**Hospital room disinfection robot**

**Who and why**
- Cleaning teams need to turn patient rooms round without staff in the room.
- The product is a self-driving robot that treats an empty room with UV-C light, a dry mist of hydrogen peroxide and plasma air cleaning.
- Volume: 200 a year.

**Treatment**
- At least 200 W of lamps, shining all round, from bed-rail height (0.6 m) and from 1.4 m.
- Lamps from hospital stock: T8, G13, 25 W, 437 mm between cap faces (IEC 60081).
- Surfaces within 1 m treated in 5 minutes, within 3 m in 15.
- 1 litre of solution; mist released at least 1.65 m up.

**Size and movement**
- Passes 700 mm gaps. At most 1.55 m tall when travelling, 2.1 m at work.
- Lamps covered when travelling; nothing stands out beyond the base at work.
- At most 90 kg. Drives at 0.6 m/s, over 10 mm sills and 5 degree ramps.

**Power**
- 2.5 hours per charge at 480 W, from 25.6 V.
- Existing wall dock: two contacts 178 mm above the floor, 56 mm apart, 10 A.

**Safety and handling**
- Lamps go out when a person comes near. Moving parts must not crush a hand.
- A stop button cuts light, mist and motion.
- Can be pushed by hand when it is out of action. The handle takes 300 N downward.
- Stays upright under a 100 N level push at the handle, in any direction, with its wheels against a sill.
- Withstands peroxide mist and daily wiping.

**Maker**
- A small equipment builder working in sheet, profile and plastics, with bench assembly.
- No injection mould tools for pieces over 300 mm.

## Design

**A tall machine on a small circle**

Two demands pull against each other. The mist must leave above 1.65 m, but the robot may travel no taller than 1.55 m, so something has to rise. The 700 mm gap limits the base, and a small base under a tall body tips easily. I therefore put battery and drives low, and make everything that rises light.

I choose a round plan with two driven wheels on the middle axis. Driven wheels at one end would give a longer wheelbase, but the body would swing out as it turns. With the axle in the middle the robot turns inside its own circle, 568 mm over the bumpers, though the handle's corners still sweep 624 mm.

**Hiding the lamps without doors**

At 25 W each, 200 W means at least eight lamps. Three bays of two, 120 degrees apart, give light all round, and three more lamps on the rising part face the gaps between them. That makes nine lamps and 225 W.

Each bay must close for travel. A hinged door 150 mm wide on a column of 218 mm radius would stand out to nearly 370 mm, far past the bumpers at 284. So each bay is a revolving carrier, with a white skin on one face and reflector and lamps on the other. Its axis is 187 mm from the centre and its corners sweep just under 77 mm. It reaches 264 mm while turning and clears the 98 mm radius mast by about 12 mm. These sizes fix the column.

A carrier stands on a 6903 bearing and is turned from above by a 100:1 worm gear motor. The rated 1.5 N m puts 1.5 / 0.075 = 20 N at the flap's edge, and the peak of 3 N m twice that, which is ample for a carrier on an upright axis. The four lamp leads leave through a 13 mm bore in the lower pivot, where they only twist by half a turn.

**The mast**

The mast carries three lamps and the mist head up by 500 mm. At full height the lower ends of its lamps are at 1186 mm, 26 mm above the column's shoulder. A telescopic column would need sliding stages where I want lamp troughs. Instead, one extruded tube slides on two 15 mm profile rails, fixed to a spine inside it.

A ball screw would need a brake. A Tr12x3 screw has a lead angle of 5.2 degrees and holds itself while thread friction stays above about 0.09. I rate the lift at 300 N, against about 110 N of mast, head and solution. Torque is 300 x 3 / (2π x 0.3) = 480 N mm. At 25 mm/s the screw turns at 500 rpm and takes 25 W, so a 30 W motor suffices. The stroke takes 20 s.

That force can hurt a hand under the head. A switching mat on the shoulder trips at 20 N and blocks the down stroke in hardware.

The mast has its own ballast, so the energy chain carries only 24 V and CAN. Lamp voltage never runs through a moving chain.

**Mist and air**

The head holds a rotomoulded HDPE reservoir. Nine mesh atomisers sit in the lid, each fed by a wick that reaches nearly to the reservoir's floor, and a 120 mm fan carries the mist out. The bowl's floor stands 5 mm above a gutter that drains outside the mast's wiper, so drips stay out of the column.

Two air units with filter, plasma cell and fan fit the rear gaps between bays. The column limits their size. They support the lamps and mist, and don't ventilate a ward.

**Grip at a sill, and staying upright**

Fixed drive wheels among castors would hang free at a sill. Mine slide on posts, 10 mm up and 13 mm down, under two springs each. A spring of 2.5 mm wire and 14 coils has a rate of 3.3 N/mm. Closed by 28 mm it gives 92 N. Four springs and about 86 N of wheel units put 456 N on the tyres, of 783 N in all. More preload would grip better, but would unload the castors and let the robot nod on ramps.

Each 100 W motor with 25:1 gearing gives 6 N m, 12 at peak. On a 170 mm wheel the pair pushes 141 N, or 282 N at peak. At the full 90 kg, a 5 degree ramp needs 77 N plus about 18 N of rolling resistance. The wheel stands 18 mm outside the outer 6004 bearing, and the bearings are 18 mm apart. The outer one therefore carries 228 x 36 / 18 = 456 N, against about 5 kN static.

Six castors stand 228 mm from the centre. Swung outward, a castor wheel reaches 228 + 18 + 25 = 271 mm, just inside the skirt's outline, so more stance needs a wider skirt.

**Making 200 a year**

Double-curved covers are thermoformed and routed, in ABS for the body and ASA for the head, 2.5 or 3 mm thick. The column shells curve one way only, so they are routed flat with their windows and bent hot. Injection moulding is kept for small pieces, mostly repeated ones: nozzle pads (1,800 a year), end caps (1,200), ducts, drawers and fan outlets. The console is moulded too, at 226 mm wide.

The chassis is 5 mm steel plate, and three aluminium decks stand above it on posts. Mast, spine, frame posts and carrier rails are sawn from extrusions. Spine, cheeks and mast tube are faced at both ends, which keeps the mast plumb. The wheel carriers are milled, with gearbox pilot and bearing seat bored in one set-up.

**Wiring, assembly and service**

The battery feeds a power board through a main switch. The stop button has two channels: one drops the contactor, the other the relays of wheels, motion and lamps. Four people-tracking radars hold in the lamp relays.

Assembly runs upward: chassis and wheel units, lower deck, battery from the rear, then the lift as one group, trays, carriers, top deck and head. The shells follow, and then the handle, filter drawers and bay lamps. With the head down, the front shell comes off after two lug screws and two side screws. Its button leads hang in loops, so they are unplugged with the shell standing off. Once the handle with its feet, filter drawers, rear shell, rear skirt and charging contacts are off, the battery slides out with the robot on its wheels.

**Against the brief**

The model still has the 568 mm base, the shorter drive wheel travel and the smaller battery, and has no brake levers; the changes to these named below are not yet in it.

- Lamp power and heights: met. 225 W; bay lamps span 0.53 to 0.96 m, mast lamps 1.19 to 1.62 m when raised. Stock lamps fit: the holders stand 438.4 mm apart, and the longest lamp measures 437.4 mm between cap faces.
- Treatment times: to be tested. Taking 7 W of UV-C per lamp, the two lamps of a bay give 2 x 7 / (π² x 3²) = 0.16 W/m² at 3 m, or 14 mJ/cm² in 15 minutes. At 1 m they give about 43 in 5 minutes. Reflectors add to this; shadows rely on the mist.
- Solution and mist height: met. One litre lies about 19 mm deep in the reservoir; the nozzles rise to about 1.85 m.
- Size: met but for the handle. 568 mm across, 1400 mm tall, 1900 mm raised. The wider base, at 638 mm, leaves 31 mm on each side in a 700 mm gap, and steering through one is to be tested. Lamps are covered in travel. The handle's corners reach √(152² + 188²) + 70 = 312 mm from the centre, 28 mm past the bumpers; only the wider base, at 319 mm, covers them.
- Mass: to be weighed. The pieces add up to nearly 79 kg, which is my nominal figure, and I size for 80. The bigger battery adds 2.4 kg and the wider base about 4, mostly steel plate and deck, which makes 85 of the 90 allowed.
- Speed: met, 79 rpm x π x 0.17 m = 0.70 m/s.
- Ramps: met for thrust. Wheel droop at a ramp's foot has almost no reserve once tyres wear, and is to be tested.
- Sills: partly missed. The hardest forward step needs about 230 N, within the 282 N peak, if the tyres find a friction of 230 / 456 = 0.5. Backward, or over a narrow 10 mm strip, I estimate 290 to 320 N, so those have to be taken rolling. The controller must be programmed to bring the robot to such a sill front first and with a run-up: at 0.6 m/s it carries 80 x 0.6² / 2 = 14 J, and lifting all of it by 10 mm takes 783 x 0.01 = 8 J. What the jolt costs, and the grip on a damp floor, are to be tested.
- Running time: partly missed. A new battery gives 25.6 x 50 / 480 = 2.7 hours, but once it has lost more than 6% of its capacity, it falls short. It needs 60 Ah, which lasts down to 78% and adds about 2.4 kg. Such a battery is some 33 mm deeper, and fits only once the base has grown as overturning demands.
- Dock: met, contacts at 178 mm height and 56 mm pitch, with 2.5 mm² leads and a 15 A fuse for the 10 A.
- Handle, 300 N: met in the bar and its bolts. The cross-piece sees at most 300 x 436 / 4 = 32,700 N mm, about 57 MPa in the 8 x 22 mm section with its round edges. With the load in the middle, each arm's two M5 screws, 16 mm apart, take at most 150 x 168 / 16 + 75 = 1,650 N, or about 116 MPa in shear. The two M6 bolts of each foot, 42 mm apart, take 150 x 168 / 42 + 75 = 675 N. With all the load at one end, these forces double and that arm sees about 88 MPa, where 5052-H32 yields at 160 or more. The M5 screws then see 232 MPa, and even A2-70 yields in shear only at about 0.58 x 450 = 260. How far the 5 mm top deck gives is to be tested.
- Overturning at 100 N: missed. Backward it takes 783 x (210 - 22 - 30) / 1103 = 112 N, where 210 mm is the reach of the rear castor as it trails inward, 22 mm the offset of the centre of mass and 30 mm its shift as the frame nods. Forward it takes 143 N, but slantwise only about 85 N. A hard push high up can tip it. Before release the whole base, with castors and charging contacts, must grow by 35 mm all round, to 638 mm across; the drive wheels then need 2 mm more travel each way. What the covers carry has still to be worked out: their flare then leans 40 degrees, not 27, so the camera's nose, the lidar with its slot and the cable ways need new places. Slantwise the tipping edge moves out by 31 mm, which adds at most 783 x 31 / 1103 = 22 N, so the resulting 107 N is to be tested, with the head raised too.
- People and hands: to be tested. The radars must tell people from passing walls while driving, which is the least certain part. For hands, the squeeze under the head until the mat has stopped the lift, and that of a carrier's edge at its 40 N peak, are to be measured.
- Stop button: met by the two channels; the mist head is fed from the motion rail, so it stops as well.
- Pushing by hand: met with charge left, through a brake release switch. With a dead battery it is partly missed: the brakes must slip, at 2 x 0.15 x 25 / 0.085 = 88 N plus gearbox friction. Then it should be pushed forward or low down. Before release both brakes must get a lever that frees them by hand from outside. How a pull reaches them has still to be worked out: they sit in the middle of the base, on units that slide by 23 mm, and both must stay free while someone pushes.
- Peroxide and wiping: to be tested, especially plastics that face the lamps.

design.py (build123d, millimetres) builds the pieces and their assembly, and ends with product, the parts list, where each made piece names the folder of its shop programs. Its other words: bodies: what moves as one, the first standing still; joins: how the copies of a body hold; joints: a tree, each at 0 in the pose drawn; stops: copies that meet at the end of a range; couples: gears, screws, belts and cables; rolls: how it runs on the floor; springs: their two ends; cables: drawn only; order: each copy with the way it comes from, and how far; show: about six seconds of the product at work; along: threaded on before the wire is fixed; yearly: how many are made in a year; spec: the ratings, loads, sizes and flows of such a product; drives: what moves each axis; tools: tool points with their payload. Part 1 of 6:

FILE: design.py
"""Hospital disinfection robot: nine UV-C lamps, a dry-mist head on a lifting mast and two plasma air cleaners, on a self-driving base."""

import math
from functools import cache

from build123d import *


# The front is toward -y. A bearing is an angle about z from the front toward the robot's left, +x.
UP = (Align.CENTER, Align.CENTER, Align.MIN)
DOWN = (Align.CENTER, Align.CENTER, Align.MAX)
PITCH = {3: 0.5, 4: 0.7, 5: 0.8, 6: 1}
CLEAR = {3: 3.4, 4: 4.5, 5: 5.5, 6: 6.6}
LEAD, HUB_LEAD, COLLAR_LEAD = 0.4, 0.8, 0.8  # lead-in chamfers
GRIP, BARB, BUSH_HEAD = 0.4, 0.6, 1.5  # oversize of rubber in a hole; lip behind the wall and head of a grommet
SEAT_FIT, JOURNAL_FIT = 0.01, 0.005  # interference of a bearing in its seat (M7) and on its shaft (k5)
PILOT = 2.2  # for 2.9 mm tapping screws
CLINCH = {3: 4.2, 4: 5.4}  # holes for self-clinching nuts
FOAM_SQUEEZE = 0.3
ROOT, RIB_ROOT = 1.2, 0.8  # radii in the inside corners of mouldings, between walls and at ribs
EDGE_BREAK, LIP_ROUND = 0.3, 0.5  # on cut and extruded edges that a hand can reach

# ---- Covers
WALL, SEAM, BOND = 3, 0.3, 0.1
BASE_R, COLUMN_R, SHOULDER_Z = 273, 218, 1160
FLARE_Z, FLARE_TOP = 244, 350
COVER_Z, SHELL_Z, SHELL_TOP, SHELL_ARC = 100, 380, 1146, 179.84  # halves meet at the sides, each shell bonded to its base cover
LAP_T, LAP_H, LAP_ARC = 2.5, 30, 164  # strap behind that joint
SEAM_X, SEAM_HALF, SEAM_WALL, SEAM_PLAY, SEAM_PORTS = 213, 11, 2, 0.4, (190, 204)  # a post behind each side seam, on which the rear shell hooks
TONGUE_T, TONGUE_ARC, TONGUE_BEARING = 1.5, 6, 89  # the front shell's tongue is caught between that post and the rear shell
BODY = ((BASE_R, 0), (BASE_R, FLARE_Z), (COLUMN_R, FLARE_TOP), (COLUMN_R, 2 * SHELL_Z)), (70, 110)
SHOULDER = ((COLUMN_R + 1, SHELL_TOP - 20), (COLUMN_R, SHELL_TOP), (COLUMN_R, SHOULDER_Z), (0, SHOULDER_Z)), (0, 12)
SKIRT_Z, SKIRT_R, SKIRT_EDGE, SKIRT_DRAFT, SKIRT_HOLE = 42, 274, 10, 3, 488
SKIRT_TOP = COVER_Z - 3  # the covers pass over the skirt, which parts at the sides as they do
SKIRT = ((0, SKIRT_Z), (SKIRT_R, SKIRT_Z), (SKIRT_R + 80 * math.tan(math.radians(SKIRT_DRAFT)), SKIRT_Z + 80)), (SKIRT_EDGE,)
SKIRT_SCREWS, SKIRT_SCREW_R = (-66, -20, 20, 66), 253  # each half slides under the chassis with its spacers, and is screwed from above
BAND_Z, BAND_H, BAND_T = COVER_Z, 37, 2
BUMPER_Z, BUMPER_H, BUMPER_T, BUMPER_ARC = 61, 25, 9, 115
LIGHT_T, LIGHT_SPAN, LIGHT_ARC = 3, (30, 76), 179  # the light strip lies on the skirt's rounded edge, between two angles up from its floor
LIGHT_CLIPS, CLIP_T, CLIP_SPAN, CLIP_ARC = (-60, -30, 30, 60), 1.5, (18, 86), 2
SKIRT_LEAD_D, SKIRT_LEAD_Z, BUMPER_LEAD_BEARING, LIGHT_LEAD_BEARING = 5, 82, -34, -38
SONAR_BEARING, SONAR_Z, SONAR_D = 22, BAND_Z + BAND_H / 2, 16
SLOT_Z, SLOT_TOP, SLOT_R, SLOT_ARC, SLOT_CUTTER = 265, 295, 240, 138, 100  # the lidar's slot
NOSE_Y, NOSE_Z, NOSE_TOP, NOSE_HALF, NOSE_FLANK, NOSE_SLOPE, NOSE_BLEND = -250, 275, 351, 64, 42, 12, 15
WINDOW_Z, WINDOW_W, WINDOW_H, LENSES_X, LENS_D = 328, 78, 20, (-25, 0, 25), 9
SIDE_SCREW_BEARINGS, SIDE_SCREW_Z = (86, 274, 155, 205), 282  # the last two hold the rear cover
VENT_BEARING, VENT_Z, VENT_PITCH, VENT_GRID, VENT_D = 64, 286, 6, (7, 8), 3  # a vent on each side of the rear cover lets the base's warm air out
SWITCH_Z, SWITCH_X, SWITCH_DEPTH, SWITCH_WINDOW = 314, 18, 6.5, (70, 293, 334)  # main switch and brake release at the rear
SWITCH_PANEL, SWITCH_FOOT_Y, SWITCH_SCREWS = (76, 76), 205, ((-22, 215), (22, 215))
BAYS, GAPS = (60, 180, 300), (0, 120, 240)
BAY_Z, BAY_TOP, BAY_W = 400, 1070, 157
CORNER = 4  # of routed windows
PANEL_Z, PANEL_TOP, PANEL_W, PANEL_WALL, PANEL_LAND = 510, 1138, 232, 2.5, 185.6
BULGE_Z, BULGE_HALF, BULGE_FOOT_Y, BULGE_DRAFT, BULGE_EDGE = 614, 113, -189, 20, 20
CROWN_R, CROWN_Y, CROWN_LEAN = 420, -238, 2
NICHE_Z, NICHE_TOP, NICHE_W = 600, 1010, 150  # opening through which the front looms reach into the panel
CONSOLE_Z, CONSOLE_HALF, CONSOLE_TOP_HALF, CONSOLE_Y = 1044, 82, 112, -170
CONSOLE_RIDGE_Y, CONSOLE_SLOPE, CONSOLE_EDGE = -186, 33, 7
CONSOLE_SIDE = (CONSOLE_HALF, CONSOLE_Z), (CONSOLE_TOP_HALF, PANEL_TOP - 4), (CONSOLE_TOP_HALF + 1.2, SHOULDER_Z + 10)
CONSOLE_LAND, CONSOLE_BEAD, CONSOLE_BEAD_Z = 1.4, 9, 1080  # a bead inside each flank ends its wall in a land
STOP_Z, START_Z, BUTTON_HOLE = 1102, 970, 22.3  # IEC 60947-5-1 panel hole
SNIFF_Z, SNIFF_Y, SNIFF_D, HOSE_D = 766, -207, 8, 4  # sampling port of the air sensors
DOOR_Z, DOOR_TOP, DOOR_W = 405, 470, 140  # filter doors of the air units, with their outlet grilles above
DOOR_GAP, SCOOP_W, SCOOP_H, SCOOP_R = 4, 108, 15, 8  # the slot over a door is its finger grip and the air unit's intake
GRILLE_Z, GRILLE_PITCH, GRILLE_COUNT, GRILLE_D = 545, 9, 12, 6
HANDLE_Z, HANDLE_H, HANDLE_T, HANDLE_X, HANDLE_Y, HANDLE_END_Y, HANDLE_BEND = 1103, 22, 8, 218, 254, 50, 66
HANDLE_EDGE, HANDLE_SCREW_PITCH = 3, 16
FOOT_Y, FOOT_L, FOOT_H, FOOT_GROOVE = 86, 60, 30, 6  # the bar lies in a groove of each foot
FOOT_X, FOOT_BOLT_PITCH, FOOT_COUNTERBORE = 178, 42, (11, 7)  # a foot passes through the shell and is bolted to its block
FOOT_T = HANDLE_X - HANDLE_T / 2 - FOOT_X
BLOCK_T, BLOCK_SCREW_PITCH = 25, 20  # handle blocks on the top deck
LUG_BEARINGS, LUG_R, LUG_SCREW_R, LUG_W, LUG_T = (36, 324), 190, 202, 24, 12  # the front shell hangs on two lugs
LUG_ACCESS = 9  # plugged holes in the shoulder, through which their screws come out with the head down
MAST_HOLE, WIPER_D, WIPER_T = 202, 224, 2
WIPER_H, WIPER_WALL, WIPER_LIP, WIPER_PLAY = 13, 1.4, 4, 0.2  # the wiper stands above the shoulder, and keeps drips out of the column
GUARD_R, GUARD_T, GUARD_LEAD_AT, GUARD_LEAD_D = 166, 3, (28, -126), 6  # switching mat on the shoulder, under the head

# ---- Head
HEAD_WALL, HEAD_Z, HEAD_SEAM, HEAD_R, NECK_R, BOWL_TOP = 2.5, 1178, 1292, 198, 110, 1262
HEAD_DRAFT, SEAM_BEVEL = 0.02, 1.2
FLOOR_R, GUTTER_R, GUTTER_Z = 100, 103, 1173  # the bowl's floor stands above a gutter that overhangs the mast
BOWL = ((0, HEAD_Z), (FLOOR_R, HEAD_Z), (GUTTER_R, GUTTER_Z), (NECK_R, GUTTER_Z), (HEAD_R - (HEAD_SEAM - BOWL_TOP) * HEAD_DRAFT, BOWL_TOP), (HEAD_R + 12 * HEAD_DRAFT, HEAD_SEAM + 12)), (2, 5.5, 8, 35)
LID_TOP, LID_FOOT, LID_CREST = 1374, (187, 1321), (80, 1374)
LID = ((HEAD_R + 12 * HEAD_DRAFT, HEAD_SEAM - 12), (HEAD_R - 24 * HEAD_DRAFT, HEAD_SEAM + 24), LID_FOOT, LID_CREST, (0, LID_TOP)), (5, 0, 30)
INTAKE_Z, INTAKE_STEP, INTAKE_ROWS, INTAKE_COLUMNS, INTAKE_D = 1194, 5.5, 8, 72, 3
WEEP_R, WEEP_D, WEEPS = 106, 5, BAYS  # they drain the gutter outside the wiper, between the lamp troughs
RIM_R, RIM_Z, RIM_H, RIM_T, RIM_ARC = 189.1, 1282, 26, 6, 357  # the rim is open, and springs to the size of its lid
RIM_STEP_Z, RIM_PLAY, RIM_LEAD = HEAD_SEAM + 2, 2.5, 2  # its spigot has play for the scatter of both formings
LID_SCREWS, LID_SCREW_Z = (30, 150, 270), 1251
LID_TAB_T, LID_TAB_LEG, LID_TAB_FOOT = 8, 4, 9  # three springy tabs slide down the bowl's cone and centre the lid
GLAND_AT, GLAND_THREAD, GLAND_PITCH, GLAND_HOLE = (77, -21), 12, 1.5, 12.5  # the head's cable passes a gland, and the studs beside it are set in sealant
PAD_BEARINGS, PAD_R, PAD_D, PAD_H, PAD_WALL, PAD_HOLE, SPIGOT_D = range(20, 360, 40), 138, 70, 10, 2, 36, 31
ATOMISER_D, WICK_D, WICK_L, WICK_HOLE, WICK_ENTRY = 21, 8, 93, 12, 59.3  # a wick runs in a stiff, tight sheath to the reservoir's floor
ATOMISER_H, WICK_POINT = 8, 6
COLLAR_D, COLLAR_H, COLLAR_HOLE, CAP_D, CAP_H, CAP_THREAD, CAP_PITCH = 134, 12, 70, 142, 14, 56, 2
TRAY_Z, TRAY_T, TRAY_R, TRAY_POST_R, TRAY_POST_L = 1240.5, 4, 172, 75, 60  # inside of the head
TANK_Z, TANK_TOP, TANK_R, TANK_WALL, TANK_MOUTH, TANK_FOOT_R = 1256.5, 1350, 134, 3, 25, 100
TANK = ((0, TANK_Z), (TANK_R, TANK_Z), (TANK_R, 1281), (98, 1299), (27, 1301), (25, TANK_TOP), (0, TANK_TOP)), (8, 8, 20, 6, 7)
TANK_PIN_D, TANK_PIN_H = 10, 9  # two pins clock the reservoir by dimples in its floor
DIMPLE = ((20, TANK_Z - 8), (20, TANK_Z), (TANK_PIN_D / 2 + 0.5, TANK_Z), (TANK_PIN_D / 2 + 0.2, TANK_Z + TANK_PIN_H + 2), (0, TANK_Z + TANK_PIN_H + 2)), (0, 4, 3)
PROBE_R, PROBE_Z, PROBE_L, GASKET_T, GASKET_GAP = 62, 1300, 40, 6, 4
FAN, FAN_T, FAN_HOLES, FAN_BORE = 120, 25, 105, 112  # standard 120 mm fan

# ---- Chassis and decks
CHASSIS_Z, CHASSIS_T, CHASSIS_R = 70, 5, 265
CHASSIS_TOP = CHASSIS_Z + CHASSIS_T
LOWER_T, LOWER_R = 4, 257
LOWER_Z = SLOT_Z - LOWER_T
DECK_Z, DECK_T, DECK_R = 374, 6, 212
DECK_TOP = DECK_Z + DECK_T
ROOF_Z, ROOF_T = 1078, 5
ROOF_TOP = ROOF_Z + ROOF_T
SEAM_Z, SEAM_L = DECK_TOP + 2, ROOF_Z - DECK_TOP - 4
POST_D = 16
BASE_POSTS = [(s * x, y) for s in (-1, 1) for x, y in ((100, -125), (165, 170))]
MIDDLE_POSTS = [(-60, -160), (60, -160), (-104, 160), (104, 160)]
FRAME_R, FRAME_PORTS, SHOULDER_POST_R = 115, (-10, 10), 140  # 20 x 40 profile with 6 mm slots
CASTOR_R, CASTOR_BEARINGS = 228, (0, 55, 125, 180, 235, 305)  # as far out as they can swivel under the skirt
CASTOR_HOLES, CASTOR_D, CASTOR_TRAIL, CASTOR_PLATE, CASTOR_SWEEP = 42, 50, 18, 3.5, 82
SKIRT_SPACER_L = CHASSIS_Z - SKIRT_Z - WALL
BATTERY, BATTERY_Y, MAT, MAT_PITCH = (260, 165, 170), 134.5, (250, 30, 5), 91
BATTERY_SEAT = MAT[2] * (1 - FOAM_SQUEEZE)
STRAP_H = BATTERY_SEAT + BATTERY[2]
STRAP_T, STRAP_W, STRAP_FOOT, STRAP_HOLES = 2.5, 42, 20, (286, 22)
DRIVER, DRIVER_Y = (130, 64, 34), -204
CONTACTOR_AT, CONTACTOR_D, CONTACTOR_H, CONTACTOR_HOLES, CONTACTOR_FOOT = (-120, -80), 40, 50, 54, 4
CONTACT_Z, CONTACT_Y, CONTACT_BLOCK, CONTACT_PITCH, CONTACT_SCREWS = 178, 244, (100, 36, 28), 56, 20
STUD_D, STUD_FIT, STUD_THREAD, STUD_PITCH, STUD_TAIL, STUD_NUT, TERMINAL_T = 9, 0.08, 8, 1.25, 11, 4, 1.2
BRACKET_T, BRACKET_HALF, BRACKET_FOOT_Y, BRACKET_SCREWS = 3, 58, 221, ((-48, 229), (48, 229))
LIDAR_Y, LIDAR_D, LIDAR_HOLES = -222, 50, 68
LINER_T, LINER_R, LINER_Y, LINER_FOOT, LINER_SCREWS = 1.5, 241, -54, 22, [(x, -41) for x in (-200, -110, 110, 200)]
SPEAKER_AT, SPEAKER_HOLES = (-118, -146), 60
CAMERA_Y, CAMERA_HOLES, CAMERA_SCREWS = -209, 45, ((-18, -190), (18, -190))
TAB_SCREW_R = 230
LOOM_HOLES, LOOM_HOLE_D, PORT_HOLE_D, ACCESS_D = ((-70, 0), (70, 0), (-122, -4)), 40, 14, 12

# ---- Drive wheels, with lengths along the axle from the gearbox's face
WHEEL_D, WHEEL_W, WHEEL_X, TREAD = 170, 44, 200, 10
GEARBOX_X, GEARBOX_HOLES, GEARBOX_PILOT, GEARBOX_RATIO = 150, 49.5, 50, 25
CARRIER_T, CARRIER_BOSS, CARRIER_HALF, ARM_HALF, ARM_Z, ARM_TOP = 25, 40, 38, 78, 8, 57
SEAT_Z, WHEEL_BEARING, BEARING_GAP = 8, (20, 42, 12), 6
SEAT_END = SEAT_Z + 2 * WHEEL_BEARING[2] + BEARING_GAP
FLANGE_Z, WEB_Z, WEB_T, HUB_PILOT, HUB_PCD = 43, 51, 8, 30, 44
RIM_START = WHEEL_X - WHEEL_W / 2 - GEARBOX_X
GUIDE_X, GUIDE_Y, GUIDE_D, BUSH_D, BUSH_FLANGE, TRAVEL = GEARBOX_X + CARRIER_T / 2, 62, 12, 16, 2, 10
SPRING_Z = WHEEL_D / 2 + ARM_TOP + BUSH_FLANGE
SPRING_D, SPRING_WIRE, SPRING_COILS, SPRING_FREE = 23, 2.5, 14, 145  # the tyres carry over half the weight and grip at a sill; the rest holds the castors down
DROOP = 13  # a wheel drops further than it rises, and stays on the floor at the foot of a ramp
BUFFER_H = WHEEL_D / 2 + ARM_Z - DROOP - CHASSIS_TOP

# ---- Lift and mast
STROKE, SCREW_LEAD = 500, 3
MAST_Z, MAST_R, MAST_WALL, MAST_PLATE, MAST_PORT_R = 595, 98, 2.5, 8, 89
TROUGH_R, TROUGH_HALF, TROUGH_FLARE, TROUGH_FLOOR, MAST_LAMP_Z = 60, 19, 35, 4, 905
BASE_PLATE_Z, MAST_TOP = MAST_Z - MAST_PLATE, HEAD_Z - MAST_PLATE  # spine, cheeks and tube are faced at both ends, which keeps the mast plumb
CHANNEL_BEARING, CHANNEL_R, CHANNEL_D, CHANNEL_MOUTH, FLANK_HOLE_R, FLANK_HOLE_Z = 38, 92, 4.4, 3, 77, 628  # the lower lamp leads are clipped in, away from the spine
HANGER_Y, HANGER_FLANGE, HANGER_SCREWS, MAST_BALLAST_Z = 47, 25, ((-16, 60), (16, 60)), 1020  # the mast carries its own ballast
SPINE_W, SPINE_D, SPINE_WALL, SPINE_TOP = 60, 46, 6, 1105
SPINE_PORTS, SPINE_BOSS = ((-29, -27), (29, -27), (-20, 28), (20, 28)), 12
RAIL_Z, RAIL_L, RAIL_PITCH, RAIL_END, RAIL = 390, 700, 60, 20, 15  # 15 mm profile rail
RAIL_HOLES = range(RAIL_END, RAIL_L, RAIL_PITCH)
RAIL_PAD, RAIL_SEAT_W = (1.5, 24), 16  # both seats are milled in one set-up, each with a shoulder for its rail
SPINE_DOWELS, DOWEL_D, DOWEL_L, DOWEL_HOLE = ((-27, 0), (27, 0)), 3, 20, 3.05
RUNNERS_Z, RUNNER_H, RUNNER_HOLES = (425, 545), 28, 26
CHEEK_X, CHEEK_T, CHEEK_Y, CHEEK_SCREWS = SPINE_W / 2 + RUNNER_H, 10, (-42, 18), (-34, -14)
LIFT_BUFFER = 10
NUT_D, NUT_HOLES, NUT_FLANGE = 22, 32, 6
SMALL_BEARING = (8, 22, 7)
HOUSING_D, HOUSING_H, MOTOR_PCD, MOTOR_PILOT = 92, 18, 35, 25
BELL_D, BELL_H, BELL_WALL, BELL_FLANGE, BELL_WINDOW, BELL_WINDOWS_Z = 50, 48, 3, 6, 12, (15, 34)
MOTOR_Z = DECK_Z - HOUSING_H - BELL_H
LIMITS_Z = (BASE_PLATE_Z - 6, BASE_PLATE_Z - 6 + STROKE)
MAST_LOOM_AT, MAST_LOOM_D = (52, -58), 14
CHAIN_R, CHAIN_T, CHAIN_W, CHAIN_Y, CHAIN_FIXED_Z, CHAIN_MOVING_Z = 48, 12, 18, -86, 740, 480  # energy chain
CHAIN_END_L, CHAIN_HOLES, CHAIN_BRACKET_SCREWS = 30, (9, 21), ((-5, CHAIN_Y), (6, CHAIN_Y))

# ---- Revolving lamp carriers: the lamps face -y of a carrier, its white flap +y
PIVOT_R, FACE_R, FLAP_HALF, FLAP_T, FLAP_GAP = 187, 216, 75, 1.5, 3
FLAP_Z, FLAP_TOP = BAY_Z + FLAP_GAP, BAY_TOP - FLAP_GAP
END_PLATE_T, END_CAP_H, END_CAP_WALL = 4, 31, 2.5
OPEN_Z, OPEN_TOP = FLAP_Z + END_PLATE_T + END_CAP_H, FLAP_TOP - END_PLATE_T - END_CAP_H
MIRROR_Y, MIRROR_T, MIRROR_HALF, MIRROR_FLARE, MIRROR_DEPTH = 15, 1, 56, 20, 28
BACKBONE, MIRROR_SCREWS_Z = (20, 8), (470, 735, 1000)
TIE_X, TIE_Y, TIE_SINK = 68.5, 3, 8.96  # the ties' ISO 10642 heads lie flush, and pass the bay's sill and lintel
TIES = ((-TIE_X, TIE_Y), (TIE_X, TIE_Y), (0, MIRROR_Y + MIRROR_T + BACKBONE[1] / 2))
LAMP_X, LAMP_Z, LAMP_D, LAMP_L, LAMP_CAP, PIN_PITCH, PIN_D = 40, 745, 26, 437.4, 14, 12.7, 2.4  # T8 tube with G13 caps
LAMP_PLAY = 0.5  # between a holder and the cap of the longest lamp to IEC 60081
HOLDER_FACE = LAMP_L / 2 + LAMP_PLAY
HOLDER_H, HOLDER_T, HOLDER_HOLES, HOLDER_SCREW, HOLDER_LEAD = 20, 16, 14, 21, 36
PIVOT_PCD, PIVOT_BEARING, PIVOT_HOUSING_H, PIVOT_HOUSING_PCD, FLAG_R = 25, (17, 30, 7), 10, 39, 45
PIVOT_BORE, PIVOT_LIP_D = 13, 26
FLAP_MOTOR_Z, FLAP_MOTOR_TURN, FLAP_MOTOR_HOLES = 1100, 45, [(x, y) for x in (-8, 32) for y in (-14, 14)]
MOTOR_PLATE_T, MOTOR_PLATE_SCREWS, MOTOR_PLATE_HOLE = 3, ((16, -26), (16, 26)), 5  # a motor centres on its pivot before these screws are tightened
FLAP_SPACER_L = FLAP_MOTOR_Z - MOTOR_PLATE_T - ROOF_TOP
SET_SCREW_Z, CAP_LEADS_X, CAP_LEAD_Y, LAMP_LEAD_D = 1091, (22, 14), 19.5, 3.4

# ---- Electronics and air units, with u across a gap between two bays and z up
SHEET_T, PANEL_R, TRAY_HALF, TRAY_LIP = 2, FRAME_R + 10, 80, 16
FRONT_TRAY, SIDE_TRAY, TRAY_MARGIN = (470, 1050), (DECK_TOP + 1, 990), 12
COMPUTER, COMPUTER_Z = (124, 124, 44), 950
ROUTER, ROUTER_Z = (110, 76, 28), 665
SNIFFER, SNIFFER_AT = (50, 40, 22), (0, SNIFF_Z)
BALLAST, BALLAST_U, BALLAST_Z = (200, 58, 32), 36, 840
SOCKET_AT = (-52, 845)
RADAR, RADAR_BEARINGS, RADAR_R, RADAR_HOLES, RADAR_PORTS = (30, 14, 30), (26, 135, 225, 334), 192, ((-8, 0), (8, 0)), ((80, -136), (-80, -136))  # they look for people through the shells
EAR = 6  # from the case of a bought unit to its screws
DUCT_R, DUCT_HALF, DUCT_WALL, DUCT_STEP_Z, DUCT_TOP, DUCT_FRONT, PLENUM_FRONT = PANEL_R + SHEET_T, 63.5, 2.5, 475, 612, 193, 154
SILL_LEAN, DUCT_RUNNER_T = 4, 2.4  # core and cavity meet in the plane of the mouth's sill
DUCT_FLANGE, DUCT_SCREWS = 12, [(u, z) for u in (-69, 69) for z in (460, 596)]
PLASMA_T, DRAWER_Z, DRAWER_H, DRAWER_HALF, DRAWER_FLOOR, DRAWER_BACK = 20, 407, 40, 58, 2, 3.4
DRAWER_MAGNET, FLAG_MAGNET, MAGNET_T = 10, 6, 3
DRAWER_MAGNET_HOLE, FLAG_MAGNET_HOLE = DRAWER_MAGNET + BOND, FLAG_MAGNET + BOND
RISER_U, RISER_R, RISER_D, RISER_Z = 46, 113, 22, 690  # looms run down behind the side trays
FRONT_SLOT_Y, FRONT_SLOT, FRONT_SLOT_R = -158, (92, 30), 8
OUTLET, OUTLET_WALL, OUTLET_FLOOR, SEAL_W, SEAL_T = 115, 3.5, 2, 7, 6  # from an air unit's fan to its grille
SEAL_R, SEAL_H = COLUMN_R - WALL - SEAL_T * (1 - FOAM_SQUEEZE), OUTLET + OUTLET_WALL + SEAL_W
MOUTH_W, MOUTH_Z, MOUTH_SEAL_W = 116, 401, 6  # a duct's mouth is sealed to the shell and the door, so that it draws room air only
BEND, LOOM_Y, LOOP_Y, OVER_WHEELS, OVER_BATTERY, OVER_MOTORS, INSIDE_MAST = 4.5, -197, -224, 180, 255, 1142, 39  # cable ways; BEND in diameters
BOARD_T, BOARD_EDGE, BOARD_SPACER = 2, 5, 8
POWER_BOARD, POWER_Y = (170, 112), -106
MOTION_BOARD, MOTION_Z = (130, 90), 550
MIST_BOARD = (120, 84)
LAMP_BOARD, LAMP_BOARD_Y = (150, 112), 108
POWER_PLUGS = {"battery": (-76, 37), "contactor": (-46, 49.5), "charge": (-76, 6), "wheels": (-16, 15), "motion": (13, 15), "lamps": (42, 15), "computer": (76, 22), "router": (76, 11), "lidar": (76, 0),
               "coil": (-74, -16), "release": (-74, -26), "brakes": (-74, -36), "stop": (-66, -47), "start": (-52, -47), "control": (-39, -47), "driver": (-25, -47),
               **{f"sonar {k + 1}": (-12 + 10 * k, -47) for k in range(4)}, "lamp control": (32, -47), "front skirt": (48, -47), "rear skirt": (64, -47)}
LAMP_PLUGS = {"supply": (-66, 37), **{name: (29 * k - 34, 15) for k, name in enumerate(("mast", "right flap", "rear flap", "left flap"))},
              "control": (-40, -47), **{f"radar {k + 1}": (45 - 18 * k, -47) for k in range(4)}}
MOTION_PLUGS = {"supply": (-48, -36), "control": (-34, -36), "lift": (-14, -36), "limits": (6, -36), "air 2": (24, -36), "air 1": (42, -36), "guard": (57, -22),
                "flap 3": (-44, 36), "computer": (-25, 36), "mast": (-9, 36), "flap 2": (16, 36), "flap 1": (42, 36)}
MIST_PLUGS = {"supply": (38, -34), "fan": (12, -34), "level": (-2, -34), **{f"atomiser {k + 1}": (-44 + 11 * k, 34) for k in range(9)}}


# ---------------------------------------------------------------- places
def polar(bearing, r):
    return r * math.sin(math.radians(bearing)), -r * math.cos(math.radians(bearing))


def turn(bearing):
    return Rot(0, 0, bearing)


def square(x, y=None, at=(0, 0)):
    """Four points on a rectangle."""
    return [(at[0] + i * x / 2, at[1] + j * (y or x) / 2) for i in (-1, 1) for j in (-1, 1)]


def circle_of(pcd, count, start=0):
    return [polar(start + 360 * k / count, pcd / 2) for k in range(count)]


def in_frames(frames, points):
    """Points of a bay or gap, repeated in each."""
    return [tuple((frame * Pos(x, y)).position)[:2] for frame in frames for x, y in points]


def tan(degrees):
    return math.tan(math.radians(degrees))


FLIP, FORWARD, BACK, LEFT, RIGHT = Rot(0, 180, 0), Rot(90, 0, 0), Rot(-90, 0, 0), Rot(0, 90, 0), Rot(0, -90, 0)  # where z of a piece points
SIDES = [turn(0), turn(180)]
AXLES = [side * Pos(GEARBOX_X, 0, WHEEL_D / 2) * LEFT for side in SIDES]
GUIDES = in_frames(SIDES, [(GUIDE_X, -GUIDE_Y), (GUIDE_X, GUIDE_Y)])
PIVOTS = [turn(a) * Pos(0, -PIVOT_R) for a in BAYS]
FLAP_MOTORS = [pivot * turn(FLAP_MOTOR_TURN) for pivot in PIVOTS]
GAP_FRAMES = [turn(a) for a in GAPS]
AIR_FRAMES = GAP_FRAMES[1:]
TRAY_FACES = [gap * Pos(0, -PANEL_R - SHEET_T) * FORWARD for gap in GAP_FRAMES]  # x is u, y is the height
FLARE_LEAN = math.degrees(math.atan((BASE_R - COLUMN_R) / (FLARE_TOP - FLARE_Z)))
LID_SLOPE = math.degrees(math.atan((LID_CREST[1] - LID_FOOT[1]) / (LID_FOOT[0] - LID_CREST[0])))
BOWL_SLOPE = math.degrees(math.atan((BOWL_TOP - GUTTER_Z) / (HEAD_R - (HEAD_SEAM - BOWL_TOP) * HEAD_DRAFT - NECK_R)))
SKIRT_EDGE_R, SKIRT_EDGE_Z = SKIRT_R - SKIRT_EDGE * tan(45 - SKIRT_DRAFT / 2), SKIRT_Z + SKIRT_EDGE
CASTORS = [polar(a, CASTOR_R) for a in CASTOR_BEARINGS]


def flare_r(z):
    return BASE_R - (z - FLARE_Z) * tan(FLARE_LEAN)


def skirt_r(z):
    return SKIRT_R + (z - SKIRT_Z) * tan(SKIRT_DRAFT)


def bowl_r(z):
    return NECK_R + (z - GUTTER_Z) / tan(BOWL_SLOPE)


# Places on the covers, with z along the outward normal.
SIDE_SCREWS = [turn(a) * Pos(0, -flare_r(SIDE_SCREW_Z), SIDE_SCREW_Z) * Rot(90 - FLARE_LEAN, 0, 0) for a in SIDE_SCREW_BEARINGS]
SWITCHES = [turn(180) * Pos(s * SWITCH_X, -flare_r(SWITCH_Z), SWITCH_Z) * Rot(90 - FLARE_LEAN, 0, 0) * Pos(0, 0, -SWITCH_DEPTH) for s in (1, -1)]
SONARS = [turn(a + s * SONAR_BEARING) * Pos(0, -BASE_R, SONAR_Z) * FORWARD for a in (0, 180) for s in (1, -1)]
VENTS = [turn(s * VENT_BEARING) * Pos(0, -flare_r(VENT_Z), VENT_Z) * Rot(90 - FLARE_LEAN, 0, 0) for s in (1, -1)]
VENT_HOLES = GridLocations(VENT_PITCH, VENT_PITCH, *VENT_GRID).local_locations
BUMPER_LEAD = turn(BUMPER_LEAD_BEARING) * Pos(0, -skirt_r(SKIRT_LEAD_Z), SKIRT_LEAD_Z) * FORWARD
LIGHT_LEAD = turn(LIGHT_LEAD_BEARING) * Pos(0, -SKIRT_EDGE_R, SKIRT_EDGE_Z) * Rot(180 - sum(LIGHT_SPAN) / 2, 0, 0) * Pos(0, 0, SKIRT_EDGE)
STOP_AT = Pos(0, CONSOLE_RIDGE_Y - (SHOULDER_Z - STOP_Z) * tan(CONSOLE_SLOPE), STOP_Z) * Rot(90 - CONSOLE_SLOPE, 0, 0)
START_AT = Pos(0, CROWN_Y - (START_Z - BULGE_Z) * tan(CROWN_LEAN), START_Z) * Rot(90 + CROWN_LEAN, 0, 0)
SNIFF_AT = Pos(BULGE_HALF + (SNIFF_Y - BULGE_FOOT_Y) * tan(BULGE_DRAFT), SNIFF_Y, SNIFF_Z) * turn(90 - BULGE_DRAFT) * FORWARD
PADS = [turn(a) * Pos(0, -PAD_R, LID_FOOT[1] + (LID_FOOT[0] - PAD_R) * tan(LID_SLOPE)) * Rot(LID_SLOPE, 0, 0) for a in PAD_BEARINGS]
TANK_PORTS = [*(pad * Pos(0, 0, -WICK_ENTRY) for pad in PADS), Pos(0, PROBE_R, PROBE_Z)]
INTAKE_RADII = [bowl_r(INTAKE_Z + row * INTAKE_STEP) for row in range(INTAKE_ROWS)]
LID_SCREW = Pos(0, -bowl_r(LID_SCREW_Z), LID_SCREW_Z) * Rot(180 - BOWL_SLOPE, 0, 0)
LID_FIXINGS = [turn(a) * LID_SCREW for a in LID_SCREWS]
GRILLE_STEPS = [(k - (GRILLE_COUNT - 1) / 2) * GRILLE_PITCH for k in range(GRILLE_COUNT)]
GRILLE = [turn(math.degrees(u / COLUMN_R)) * Pos(0, -COLUMN_R, GRILLE_Z + z) * FORWARD * turn(z) for u in GRILLE_STEPS for z in GRILLE_STEPS]
FEET = [Pos(s * FOOT_X, FOOT_Y, HANDLE_Z) * turn(90 * s) * FORWARD for s in (1, -1)]
HANDLE_SCREWS = [foot * Pos(s * HANDLE_SCREW_PITCH / 2, 0, FOOT_T + HANDLE_T) for foot in FEET for s in (-1, 1)]
RADARS = [turn(a) * Pos(0, -RADAR_R, ROOF_Z) for a in RADAR_BEARINGS]
FLANK_HOLES = [gap * Pos(TROUGH_HALF + (FLANK_HOLE_R - TROUGH_R) * tan(TROUGH_FLARE), -FLANK_HOLE_R, FLANK_HOLE_Z) * turn(TROUGH_FLARE - 90) * FORWARD for gap in GAP_FRAMES]
CHAIN_X = SHEET_T - TRAY_HALF  # the chain's standing leg lies on the front tray's deep lip
CHAIN_ENDS = [Pos(x, CHAIN_Y, z) * turn(90) * FORWARD for x, z in ((CHAIN_X, CHAIN_FIXED_Z), (CHAIN_X + 2 * CHAIN_R, CHAIN_MOVING_Z))]


def board_holes(size):
    return square(size[0] - 2 * BOARD_EDGE, size[1] - 2 * BOARD_EDGE)


def ears(size, at=(0, 0)):
    """The four screws of a bought unit."""
    return square(size[0] + 2 * EAR, size[1] - 20, at)


def holder_heights(middle, beyond):
    """Heights below and above a lamp, so far beyond its holders' faces."""
    return middle - HOLDER_FACE - beyond, middle + HOLDER_FACE + beyond


BALLAST_EARS = [(0, e * (BALLAST[0] / 2 + EAR)) for e in (-1, 1)]
BALLAST_SCREWS = [(s * BALLAST_U, BALLAST_Z + z) for s in (-1, 1) for _, z in BALLAST_EARS]
SNIFFER_SCREWS = [(SNIFFER_AT[0] + s * (SNIFFER[0] / 2 + EAR), SNIFFER_AT[1]) for s in (-1, 1)]
UNIT_SCREWS = ears(COMPUTER, (0, COMPUTER_Z)) + ears(ROUTER, (0, ROUTER_Z)) + SNIFFER_SCREWS
TRAY_POSTS = circle_of(2 * TRAY_POST_R, 4)
MAST_PORTS = [polar(a, MAST_PORT_R) for a in BAYS]
FRAME_SCREWS = in_frames(GAP_FRAMES, [(u, -FRAME_R) for u in FRAME_PORTS])
SHOULDER_POSTS = [polar(a, SHOULDER_POST_R) for a in GAPS]
BLOCK_PLACES = square(2 * FOOT_X - BLOCK_T, BLOCK_SCREW_PITCH, (0, FOOT_Y))
SEAM_SCREWS = in_frames(SIDES, [(x, 0) for x in SEAM_PORTS])
LUG_SCREWS = [polar(a, LUG_SCREW_R) for a in LUG_BEARINGS]
STRAP_SCREWS = square(*STRAP_HOLES, (0, BATTERY_Y))
CONTACTOR_SCREWS = [(CONTACTOR_AT[0], CONTACTOR_AT[1] + s * CONTACTOR_HOLES / 2) for s in (-1, 1)]
CHEEK_PLACES = [(s * (CHEEK_X + CHEEK_T / 2), y) for s in (1, -1) for y in CHEEK_SCREWS]
NUT_SCREWS = [(-NUT_HOLES / 2, 0), (NUT_HOLES / 2, 0)]
LIDAR_SCREWS = [(-LIDAR_HOLES / 2, LIDAR_Y), (LIDAR_HOLES / 2, LIDAR_Y)]
SPEAKER_SCREWS = [(SPEAKER_AT[0] + s * SPEAKER_HOLES / 2, SPEAKER_AT[1]) for s in (-1, 1)]
TAB_SCREWS = [polar(a, TAB_SCREW_R) for a in SIDE_SCREW_BEARINGS]
CASTOR_SCREWS = [p for at in CASTORS for p in square(CASTOR_HOLES, at=at)]
SKIRT_POINTS = [polar(a, SKIRT_SCREW_R) for a in SKIRT_SCREWS]
POWER_SCREWS = [(x, y + POWER_Y) for x, y in board_holes(POWER_BOARD)]
LAMP_SCREWS = [(x, y + LAMP_BOARD_Y) for x, y in board_holes(LAMP_BOARD)]
MOTION_SCREWS = [(u, z + MOTION_Z) for u, z in board_holes(MOTION_BOARD)]


def tray_screws(span):
    return [(u, z) for u in FRAME_PORTS for z in (span[0] + TRAY_MARGIN, span[1] - TRAY_MARGIN)]


# ---------------------------------------------------------------- features
def circles(points, d, mode=Mode.SUBTRACT):
    """Round holes in the sketch that is being drawn."""
    with Locations(*points):
        Circle(d / 2, mode=mode)


def rod(d, start, end, mode=Mode.ADD):
    """A cylinder along z of each current place."""
    with Locations((0, 0, start)):
        Cylinder(d / 2, end - start, align=UP, mode=mode)


def block(x, y, z, mode=Mode.ADD):
    """A box between two values on each axis."""
    with Locations((sum(x) / 2, sum(y) / 2, sum(z) / 2)):
        Box(*(abs(b - a) for a, b in (x, y, z)), mode=mode)


def drilled(places, d, depth, above=0):
    """Holes that run against z of each place."""
    with Locations(*places):
        rod(d, -depth, above, Mode.SUBTRACT)


def tapped(places, d, depth):
    """Blind threads, with three pitches of core hole and the drill's point below them."""
    core, floor = (d - PITCH[d]) / 2, depth + 3 * PITCH[d]
    with Locations(*places):
        add(revolved(((0, 0), (d / 2, 0), (d / 2, -depth), (core, -depth), (core, -floor), (0, -floor - core / tan(59)))), mode=Mode.SUBTRACT)


@cache
def revolved(profile):
    """A solid of revolution about z, from its half section (radius, z)."""
    with BuildPart() as part:
        with BuildSketch(Plane.XZ):
            Polygon(*profile, align=None)
        revolve(axis=Axis.Z)
    return part.part


def turned(outside, inside=(), lead=LEAD):
    """A turned piece from its steps (diameter, from z, to z), outside and inside; every projecting corner has a lead-in chamfer."""
    corners = [Vector(d / 2, z) for d, *span in outside for z in span]
    corners += [Vector(d / 2, z) for d, *span in inside[::-1] for z in span[::-1]] or [Vector(0, outside[-1][2]), Vector(0, outside[0][1])]
    profile = []
    for before, corner, after in zip([corners[-1], *corners], corners, [*corners[1:], corners[0]]):
        a, b = corner - before, after - corner
        if corner.X and a.cross(b).Z > 0 and min(a.length, b.length) > 2 * lead:
            profile += [corner - a.normalized() * lead, corner + b.normalized() * lead]
        else:
            profile.append(corner)
    return revolved(tuple((p.X, p.Y) for p in profile))


def inset(points, radii, by):
    """A line of corners and radii, moved to its left by a wall."""
    corners = [Vector(*p) for p in points]
    ways = [(b - a).normalized() for a, b in zip(corners, corners[1:])]
    normals = [Vector(-w.Y, w.X) for w in ways]
    shifts = [normals[0], *((m + n) / (1 + m.dot(n)) for m, n in zip(normals, normals[1:])), normals[-1]]
    turns = [math.copysign(1, a.cross(b).Z) for a, b in zip(ways, ways[1:])]
    return [c + s * by for c, s in zip(corners, shifts)], [r and r - t * by for r, t in zip(radii, turns)]


@cache
def skin_section(shape, by=0):
    """The half section of a round cover, or of the room a wall further in."""
    corners, radii = inset(*shape, by)
    with BuildSketch() as section:
        with BuildLine():
            FilletPolyline(*corners, radius=radii)
            ends = [corners[-1], Vector(0, corners[-1].Y), Vector(0, corners[0].Y), corners[0]]
            Polyline(*(p for p, q in zip(ends, [None, *ends]) if q is None or (p - q).length > 1e-6))
        make_face()
    return section.sketch


@cache
def skin(shape, by=0):
    with BuildPart() as part:
        with BuildSketch(Plane.XZ.rotated((0, 0, 90))):
            add(skin_section(shape, by))
        revolve(axis=Axis.Z)
    return part.part


def folded(points, t, r=None):
    """The section of a bent sheet that lies to the left of a line; r is the inside radius."""
    ways = [Vector(*b) - Vector(*a) for a, b in zip(points, points[1:])]
    radii = [(r or t) + t * (a.cross(b).Z > 0) for a, b in zip(ways, ways[1:])]
    other, other_radii = inset(points, radii, t)
    with BuildSketch() as section:
        with BuildLine():
            FilletPolyline(*points, radius=radii)
            FilletPolyline(*other, radius=other_radii)
            Line(points[0], other[0])
            Line(points[-1], other[-1])
        make_face()
    return section.sketch


def sharp_edges(shape):
    """The edges in which two faces meet at an angle, each with their normals."""
    sides = {}
    for face in shape.faces():
        for edge in face.edges():
            sides.setdefault(edge, []).append(face)
    normals = {edge: [face.normal_at(edge @ 0.5) for face in faces] for edge, faces in sides.items() if len(faces) == 2}
    return {edge: (a, b) for edge, (a, b) in normals.items() if a.get_angle(b) > 30}


def inside_corners(shape, least=10):
    """Those of them that are hollow, and so long at least."""
    return [edge for edge, (a, b) in sharp_edges(shape).items() if edge.length >= least and shape.is_inside(edge @ 0.5 + (a - b) * 0.02)]


def window(width, low, high, u=0):
    """An upright opening with routed corners, as a sketch of u and z."""
    with BuildSketch() as sketch:
        with Locations((u, (low + high) / 2)):
            RectangleRounded(width, high - low, CORNER)
    return sketch.sketch


def pierce(sketch, bearing, mode=Mode.SUBTRACT, start=120):
    """Extrudes a sketch of u and z outward along a bearing."""
    extrude(turn(bearing) * Pos(0, -start) * FORWARD * sketch, 200, dir=(*polar(bearing, 1), 0), mode=mode)


def hoop(r, t, h, arc):
    """A strip bent round z, with its middle at the front."""
    with BuildPart() as part:
        with BuildSketch(Plane.XZ.rotated((0, 0, -90 - arc / 2))):
            with Locations((r, 0)):
                Rectangle(t, h, align=Align.MIN)
        revolve(axis=Axis.Z, revolution_arc=arc)
    return part.part


# ---------------------------------------------------------------- covers
@cache
def nose(by=0):
    """The bulge for the depth camera."""
    back = -150
    wide = NOSE_HALF + (back - NOSE_Y) * tan(NOSE_FLANK)
    corners, radii = inset(((-wide, back), (-NOSE_HALF, NOSE_Y), (NOSE_HALF, NOSE_Y), (wide, back)), (40, 40), by)
    with BuildPart() as part:
        with BuildSketch(Plane.XY.offset(NOSE_Z)):
            with BuildLine():
                FilletPolyline(*corners, radius=radii)
                Line(corners[0], corners[-1])
            make_face()
        extrude(amount=120)
        top = Plane(Pos(0, NOSE_Y, NOSE_TOP) * Rot(NOSE_SLOPE, 0, 0)).offset(-by)
        split(bisect_by=top, keep=Keep.BOTTOM)
        fillet(part.faces().sort_by(Axis.Z)[-1].edges().sort_by(Axis.Y)[:-1], 12 - by)
    return part.part


@cache
def bulge(by=0):
    """The body of the front panel and the console: drafted flanks, a round foot and a crowned face that leans forward."""
    back, front, top = -150, -290, 1250
    half = [BULGE_HALF + (y - BULGE_FOOT_Y) * tan(BULGE_DRAFT) - by / math.cos(math.radians(BULGE_DRAFT)) for y in (back, front)]
    with BuildPart() as part:
        with BuildSketch(Plane.XY.offset(BULGE_Z)):
            Polygon((0, back), (0, front), (half[1], front), (half[0], back), align=None)
        revolve(axis=Axis((0, 0, BULGE_Z), (0, 1, 0)), revolution_arc=180)
        with BuildSketch(Plane.XY.offset(BULGE_Z)):
            Polygon((-half[0], back), (-half[1], front), (half[1], front), (half[0], back), align=None)
        extrude(amount=top - BULGE_Z)
        with Locations(Pos(0, CROWN_Y, BULGE_Z) * Rot(CROWN_LEAN, 0, 0) * Pos(0, CROWN_R, 0)):
            Cylinder(CROWN_R - by, 2000, mode=Mode.INTERSECT)
        crown = part.faces().filter_by(GeomType.CYLINDER)[0]
        fillet([e for e in crown.edges() if e.center().Z < top - 1], BULGE_EDGE - by)
    return part.part


def console_outline():
    with BuildSketch() as sketch:
        Polygon(*CONSOLE_SIDE, *((-u, z) for u, z in CONSOLE_SIDE[::-1]), align=None)
        fillet(sketch.vertices(), CORNER)
    return sketch.sketch


def console_plan(play=0):
    with BuildSketch() as sketch:
        with Locations((0, CONSOLE_Y + play)):
            RectangleRounded(2 * (CONSOLE_TOP_HALF + 1 + play), 100, CORNER + play, align=(Align.CENTER, Align.MAX))
    return sketch.sketch


def panel_outline():
    with BuildSketch() as sketch:
        with Locations((0, PANEL_Z + PANEL_W / 2)):
            Circle(PANEL_W / 2)
            Rectangle(PANEL_W, PANEL_TOP - PANEL_Z - PANEL_W / 2, align=(Align.CENTER, Align.MIN))
        add(console_outline(), mode=Mode.SUBTRACT)
    return sketch.sketch


def camera_outline(play=0):
    with BuildSketch() as sketch:
        SlotOverall(WINDOW_W - play, WINDOW_H - play)
    return sketch.sketch


def contact_opening():
    return window(CONTACT_BLOCK[0] + 4, CONTACT_Z - CONTACT_BLOCK[1] / 2 - 2, CONTACT_Z + CONTACT_BLOCK[1] / 2 + 2)


def lidar_slot():
    with BuildSketch() as sketch:
        SlotArc(Edge.make_circle(SLOT_R + SLOT_CUTTER / 2, start_angle=-90 - SLOT_ARC / 2, end_angle=-90 + SLOT_ARC / 2), SLOT_CUTTER)
    return sketch.sketch


@cache
def front_body(by=0):
    """The round body with the nose blended into it."""
    with BuildPart() as part:
        add(skin(BODY, by))
        add(nose(by))
        fillet(part.edges(Select.NEW), NOSE_BLEND + by)
    return part.part


@cache
def make_front_cover():
    with BuildPart() as part:
        add(front_body())
        add(front_body(WALL), mode=Mode.SUBTRACT)
        block((-300, 300), (-300, -SEAM), (COVER_Z, SHELL_Z - BOND), Mode.INTERSECT)
        pierce(Pos(0, WINDOW_Z) * camera_outline(), 0)
        extrude(Pos(0, 0, SLOT_Z) * lidar_slot(), SLOT_TOP - SLOT_Z, mode=Mode.SUBTRACT)
        drilled(SONARS[:2], SONAR_D, 6, 2)
        drilled(SIDE_SCREWS[:2], CLEAR[4], 6, 2)
    return part.part


@cache
def make_rear_cover():
    with BuildPart() as part:
        add(skin(BODY))
        add(skin(BODY, WALL), mode=Mode.SUBTRACT)
        block((-300, 300), (-300, -SEAM), (COVER_Z, SHELL_Z - BOND), Mode.INTERSECT)
        pierce(contact_opening(), 0)
        pierce(window(*SWITCH_WINDOW), 0)
        drilled(SONARS[:2], SONAR_D, 6, 2)
        drilled([turn(180) * at for at in SIDE_SCREWS[2:]], CLEAR[4], 6, 2)
        drilled([vent * hole for vent in VENTS for hole in VENT_HOLES], VENT_D, 6, 1)
    return part.part


def opening(bearing, width, low, high):
    """A window in a shell: its bearing, its angle, and its heights above the shell's foot."""
    return bearing, 2 * math.degrees(math.asin(width / 2 / COLUMN_R)), low - SHELL_Z, high - SHELL_Z


SHELL_H = SHELL_TOP - SHELL_Z

FRONT_OPENINGS = [opening(-60, BAY_W, BAY_Z, BAY_TOP), opening(60, BAY_W, BAY_Z, BAY_TOP), opening(0, NICHE_W, NICHE_Z, NICHE_TOP),
                  opening(0, 2 * CONSOLE_TOP_HALF + 5, PANEL_TOP - 14, SHOULDER_Z), opening(0, 2 * CONSOLE_HALF, CONSOLE_Z, SHOULDER_Z)]
FOOT_ANGLES = [math.degrees(math.acos((FOOT_Y + s * (FOOT_L / 2 + 0.5)) / r)) for s, r in ((1, COLUMN_R - WALL), (-1, COLUMN_R))]
FOOT_SPAN = [HANDLE_Z + s * (FOOT_H / 2 + 0.5) - SHELL_Z for s in (-1, 1)]
REAR_OPENINGS = [opening(0, BAY_W, BAY_Z, BAY_TOP), opening(-60, DOOR_W + 2, DOOR_Z, DOOR_TOP), opening(60, DOOR_W + 2, DOOR_Z, DOOR_TOP),
                 *((s * sum(FOOT_ANGLES) / 2, FOOT_ANGLES[1] - FOOT_ANGLES[0], *FOOT_SPAN) for s in (-1, 1))]


def pierced_hoop(r, t, h, arc, openings):
    with BuildPart() as part:
        add(hoop(r, t, h, arc))
        for bearing, angle, low, high in openings:
            with BuildPart(mode=Mode.PRIVATE) as cutter:
                add(hoop(r + t - 10, 20, high - low, angle))
                fillet([e for e in cutter.edges().filter_by(GeomType.LINE) if e.length < 21], CORNER)
            add(turn(bearing) * Pos(0, 0, low) * cutter.part, mode=Mode.SUBTRACT)
    return part.part


def shell(openings):
    return pierced_hoop(COLUMN_R - WALL, WALL, SHELL_H, SHELL_ARC, openings)


@cache
def make_front_shell():
    return shell(FRONT_OPENINGS)


@cache
def make_rear_shell():
    with BuildPart() as part:
        add(shell(REAR_OPENINGS))
        drilled([turn(a) * Pos(0, 0, -SHELL_Z) * at for a in (-60, 60) for at in GRILLE], GRILLE_D, 5, 1)
    return part.part


@cache
def make_shell_strap():
    return hoop(COLUMN_R - WALL - LAP_T, LAP_T, LAP_H, LAP_ARC)


def seam_hook_section():
    """Its foot is bonded inside the rear shell's edge, and its lip slides behind the flange of the seam post."""
    lip, root = SEAM_X - SEAM_WALL - SEAM_PLAY, -SEAM_HALF - 1.5
    with BuildSketch() as sketch:
        with Locations((0, root)):
            Rectangle(COLUMN_R, 14, align=(Align.MIN, Align.MAX))
        Circle(COLUMN_R - WALL - SEAM_WALL, mode=Mode.SUBTRACT)
        Polygon((lip - SEAM_WALL, root - SEAM_WALL), (COLUMN_R, root - SEAM_WALL), (COLUMN_R, root), (lip, root), (lip, -6), (lip - 1, -3), (lip - SEAM_WALL, -3), align=None)
        Circle(COLUMN_R - WALL, mode=Mode.INTERSECT)
    return sketch.sketch


@cache
def make_seam_hook():
    with BuildPart() as part:
        extrude(seam_hook_section(), SEAM_L)
    return part.part


@cache
def make_seam_tongue():
    return hoop(COLUMN_R - WALL - TONGUE_T, TONGUE_T, SEAM_L, TONGUE_ARC)


def seam_post_section():
    """A tee with two M4 ports in its web."""
    with BuildSketch() as sketch:
        with Locations((SEAM_X, 0)):
            RectangleRounded(SEAM_WALL, 2 * SEAM_HALF, 0.9, align=(Align.MAX, Align.CENTER))
            Rectangle(SEAM_X - SEAM_PORTS[0], SEAM_WALL, align=(Align.MAX, Align.CENTER))
        with Locations(*((x, 0) for x in SEAM_PORTS)):
            Circle(3.9)
            Circle(1.65, mode=Mode.SUBTRACT)
            Rectangle(1.6, 5, align=(Align.CENTER, Align.MIN), mode=Mode.SUBTRACT)
    return sketch.sketch


@cache
def make_seam_post():
    length = ROOF_Z - DECK_TOP
    with BuildPart() as part:
        extrude(seam_post_section(), length)
        drilled([Pos(x, 0) * end for x in SEAM_PORTS for end in (Pos(0, 0, length), FLIP)], 4, 13)
    return part.part


@cache
def make_front_panel():
    with BuildPart() as part:
        add(bulge())
        rod(2 * (COLUMN_R + PANEL_WALL), 0, 1300)
        add(bulge(PANEL_WALL), mode=Mode.SUBTRACT)
        rod(2 * COLUMN_R, 0, 1300, Mode.SUBTRACT)
        pierce(panel_outline(), 0, Mode.INTERSECT, PANEL_LAND)
        drilled([START_AT], BUTTON_HOLE, 5, 1)
        drilled([SNIFF_AT], SNIFF_D, 4, 1)
    return part.part


@cache
def console_body(by=0):
    with BuildPart() as part:
        add(bulge(by))
        split(bisect_by=Plane(STOP_AT).offset(-by), keep=Keep.BOTTOM)
        split(bisect_by=Plane.XY.offset(SHOULDER_Z - by), keep=Keep.BOTTOM)
        fillet([e for e in part.edges() if e.bounding_box().min.Z > CONSOLE_Z and e.center().Y < -151], CONSOLE_EDGE - by)
    return part.part


def console_bead():
    """It follows the line where the outline leaves the inside of the left flank."""
    with BuildPart() as part:
        for u, z in CONSOLE_SIDE:
            edge = BULGE_FOOT_Y + (u + BOND - BULGE_HALF + WALL / math.cos(math.radians(BULGE_DRAFT))) / tan(BULGE_DRAFT)
            with BuildSketch(Plane((u, edge, z))):
                Polygon((-CONSOLE_LAND, 0), (CONSOLE_LAND - 2 * CONSOLE_BEAD * tan(BULGE_DRAFT), -2 * CONSOLE_BEAD), (WALL, -2 * CONSOLE_BEAD), (WALL, 0), align=None)
        loft(ruled=True)
        split(bisect_by=Plane.XY.offset(CONSOLE_BEAD_Z))
    return part.part


@cache
def console_blank():
    with BuildPart() as room:
        add(console_body(WALL))
        add([console_bead(), console_bead().mirror(Plane.YZ)], mode=Mode.SUBTRACT)
    with BuildPart() as part:
        add(console_body())
        add(room.part, mode=Mode.SUBTRACT)
        pierce(console_outline(), 0, Mode.INTERSECT)
        extrude(console_plan(), SHOULDER_Z + 10, mode=Mode.INTERSECT)
    return part.part


@cache
def make_console():
    with BuildPart() as part:
        add(console_blank())
        drilled([STOP_AT], BUTTON_HOLE, 5, 1)
    return part.part


@cache
def make_shoulder_cover():
    with BuildPart() as part:
        add(skin(SHOULDER))
        add(skin(SHOULDER, WALL), mode=Mode.SUBTRACT)
        split(bisect_by=Plane.XY.offset(SHELL_TOP + SEAM))
        with BuildSketch(Plane.XY.offset(SHELL_TOP)):
            Circle(MAST_HOLE / 2)
            add(console_plan(SEAM))
            circles(SHOULDER_POSTS, CLEAR[4], Mode.ADD)
            circles(LUG_SCREWS, LUG_ACCESS, Mode.ADD)
            circles([GUARD_LEAD_AT], GUARD_LEAD_D, Mode.ADD)
        extrude(amount=20, mode=Mode.SUBTRACT)
    return part.part


WIPER_R, WIPER_KNEE = MAST_HOLE / 2 - WIPER_PLAY, WIPER_H - WIPER_LIP
WIPER_BORE = (MAST_R + WIPER_PLAY, WIPER_H), (WIPER_R - WIPER_WALL, WIPER_KNEE), (WIPER_R - WIPER_WALL, 0)


@cache
def make_wiper():
    """Its flange is bonded under the shoulder, and its lip leans in to the mast."""
    return revolved(((WIPER_D / 2, 0), (WIPER_D / 2, WIPER_T), (WIPER_R, WIPER_T), (WIPER_R, WIPER_KNEE), (MAST_R + WIPER_WALL, WIPER_H), *WIPER_BORE))


def skirt_opening():
    with BuildSketch() as sketch:
        Circle(SKIRT_HOLE / 2)
        circles(CASTORS, CASTOR_SWEEP, Mode.ADD)
    return sketch.sketch


@cache
def make_skirt():
    """The front half; the rear one is the same."""
    with BuildPart() as part:
        add(skin(SKIRT))
        add(skin(SKIRT, WALL), mode=Mode.SUBTRACT)
        block((-300, 300), (-300, -SEAM), (0, SKIRT_TOP), Mode.INTERSECT)
        with BuildSketch():
            add(skirt_opening())
            circles(SKIRT_POINTS, CLEAR[4], Mode.ADD)
        extrude(amount=SKIRT_EDGE_Z, mode=Mode.SUBTRACT)
        drilled([BUMPER_LEAD, LIGHT_LEAD], SKIRT_LEAD_D, 5, 1)
    return part.part


BAND_ARC = 179.8


@cache
def make_band():
    with BuildPart() as part:
        add(hoop(BASE_R, BAND_T, BAND_H, BAND_ARC))
        drilled([Pos(0, 0, -BAND_Z) * at for at in SONARS[:2]], SONAR_D + 0.5, 1, 4)
    return part.part


@cache
def make_camera_window():
    with BuildPart() as part:
        extrude(camera_outline(0.1), WALL)
    return part.part


@cache
def make_shell_lug():
    with BuildPart() as part:
        with BuildSketch():
            Circle(COLUMN_R - WALL)
            with Locations((0, -LUG_R)):
                RectangleRounded(LUG_W, 40, 3, align=(Align.CENTER, Align.MAX), mode=Mode.INTERSECT)
            circles([(0, -LUG_SCREW_R)], CLEAR[4])
        extrude(amount=LUG_T)
    return part.part


BRACKET_DEPTH = WALL + 0.15  # of a shell bracket's face, under the cover's


@cache
def make_shell_bracket():
    corner = flare_r(SLOT_Z) - BRACKET_DEPTH / math.cos(math.radians(FLARE_LEAN))
    with BuildPart() as part:
        with BuildSketch(Plane.YZ):
            add(folded(((-corner + 25 * tan(FLARE_LEAN), 25), (-corner, 0), (8 - TAB_SCREW_R, 0)), SHEET_T))
        extrude(amount=8, both=True)
        drilled([Pos(0, -TAB_SCREW_R, SHEET_T)], CLEAR[4], SHEET_T)
        drilled([Pos(0, 0, -SLOT_Z) * turn(-SIDE_SCREW_BEARINGS[0]) * SIDE_SCREWS[0]], CLINCH[4], 7)
    return part.part


@cache
def make_switch_panel():
    corner, (width, height) = flare_r(SLOT_Z) - SWITCH_DEPTH / math.cos(math.radians(FLARE_LEAN)), SWITCH_PANEL
    with BuildPart() as part:
        with BuildSketch(Plane.YZ):
            add(folded(((SWITCH_FOOT_Y, 0), (corner, 0), (corner - height * tan(FLARE_LEAN), height)), SHEET_T))
        extrude(amount=width / 2, both=True)
        drilled([Pos(*p, SHEET_T) for p in SWITCH_SCREWS], CLINCH[4], SHEET_T)
        drilled([Pos(0, 0, -SLOT_Z) * at for at in SWITCHES], BUTTON_HOLE, 3, 1)
    return part.part


@cache
def make_handle():
    with BuildPart() as part:
        with BuildLine() as path:
            FilletPolyline((HANDLE_X, HANDLE_END_Y), (HANDLE_X, HANDLE_Y), (-HANDLE_X, HANDLE_Y), (-HANDLE_X, HANDLE_END_Y), radius=HANDLE_BEND)
        with BuildSketch(Plane.XZ.offset(-HANDLE_END_Y)):
            with Locations((HANDLE_X, 0)):
                RectangleRounded(HANDLE_T, HANDLE_H, HANDLE_EDGE)
        sweep(path=path.line)
        drilled([Pos(0, 0, -HANDLE_Z) * at for at in HANDLE_SCREWS], CLEAR[5], HANDLE_T)
    return part.part
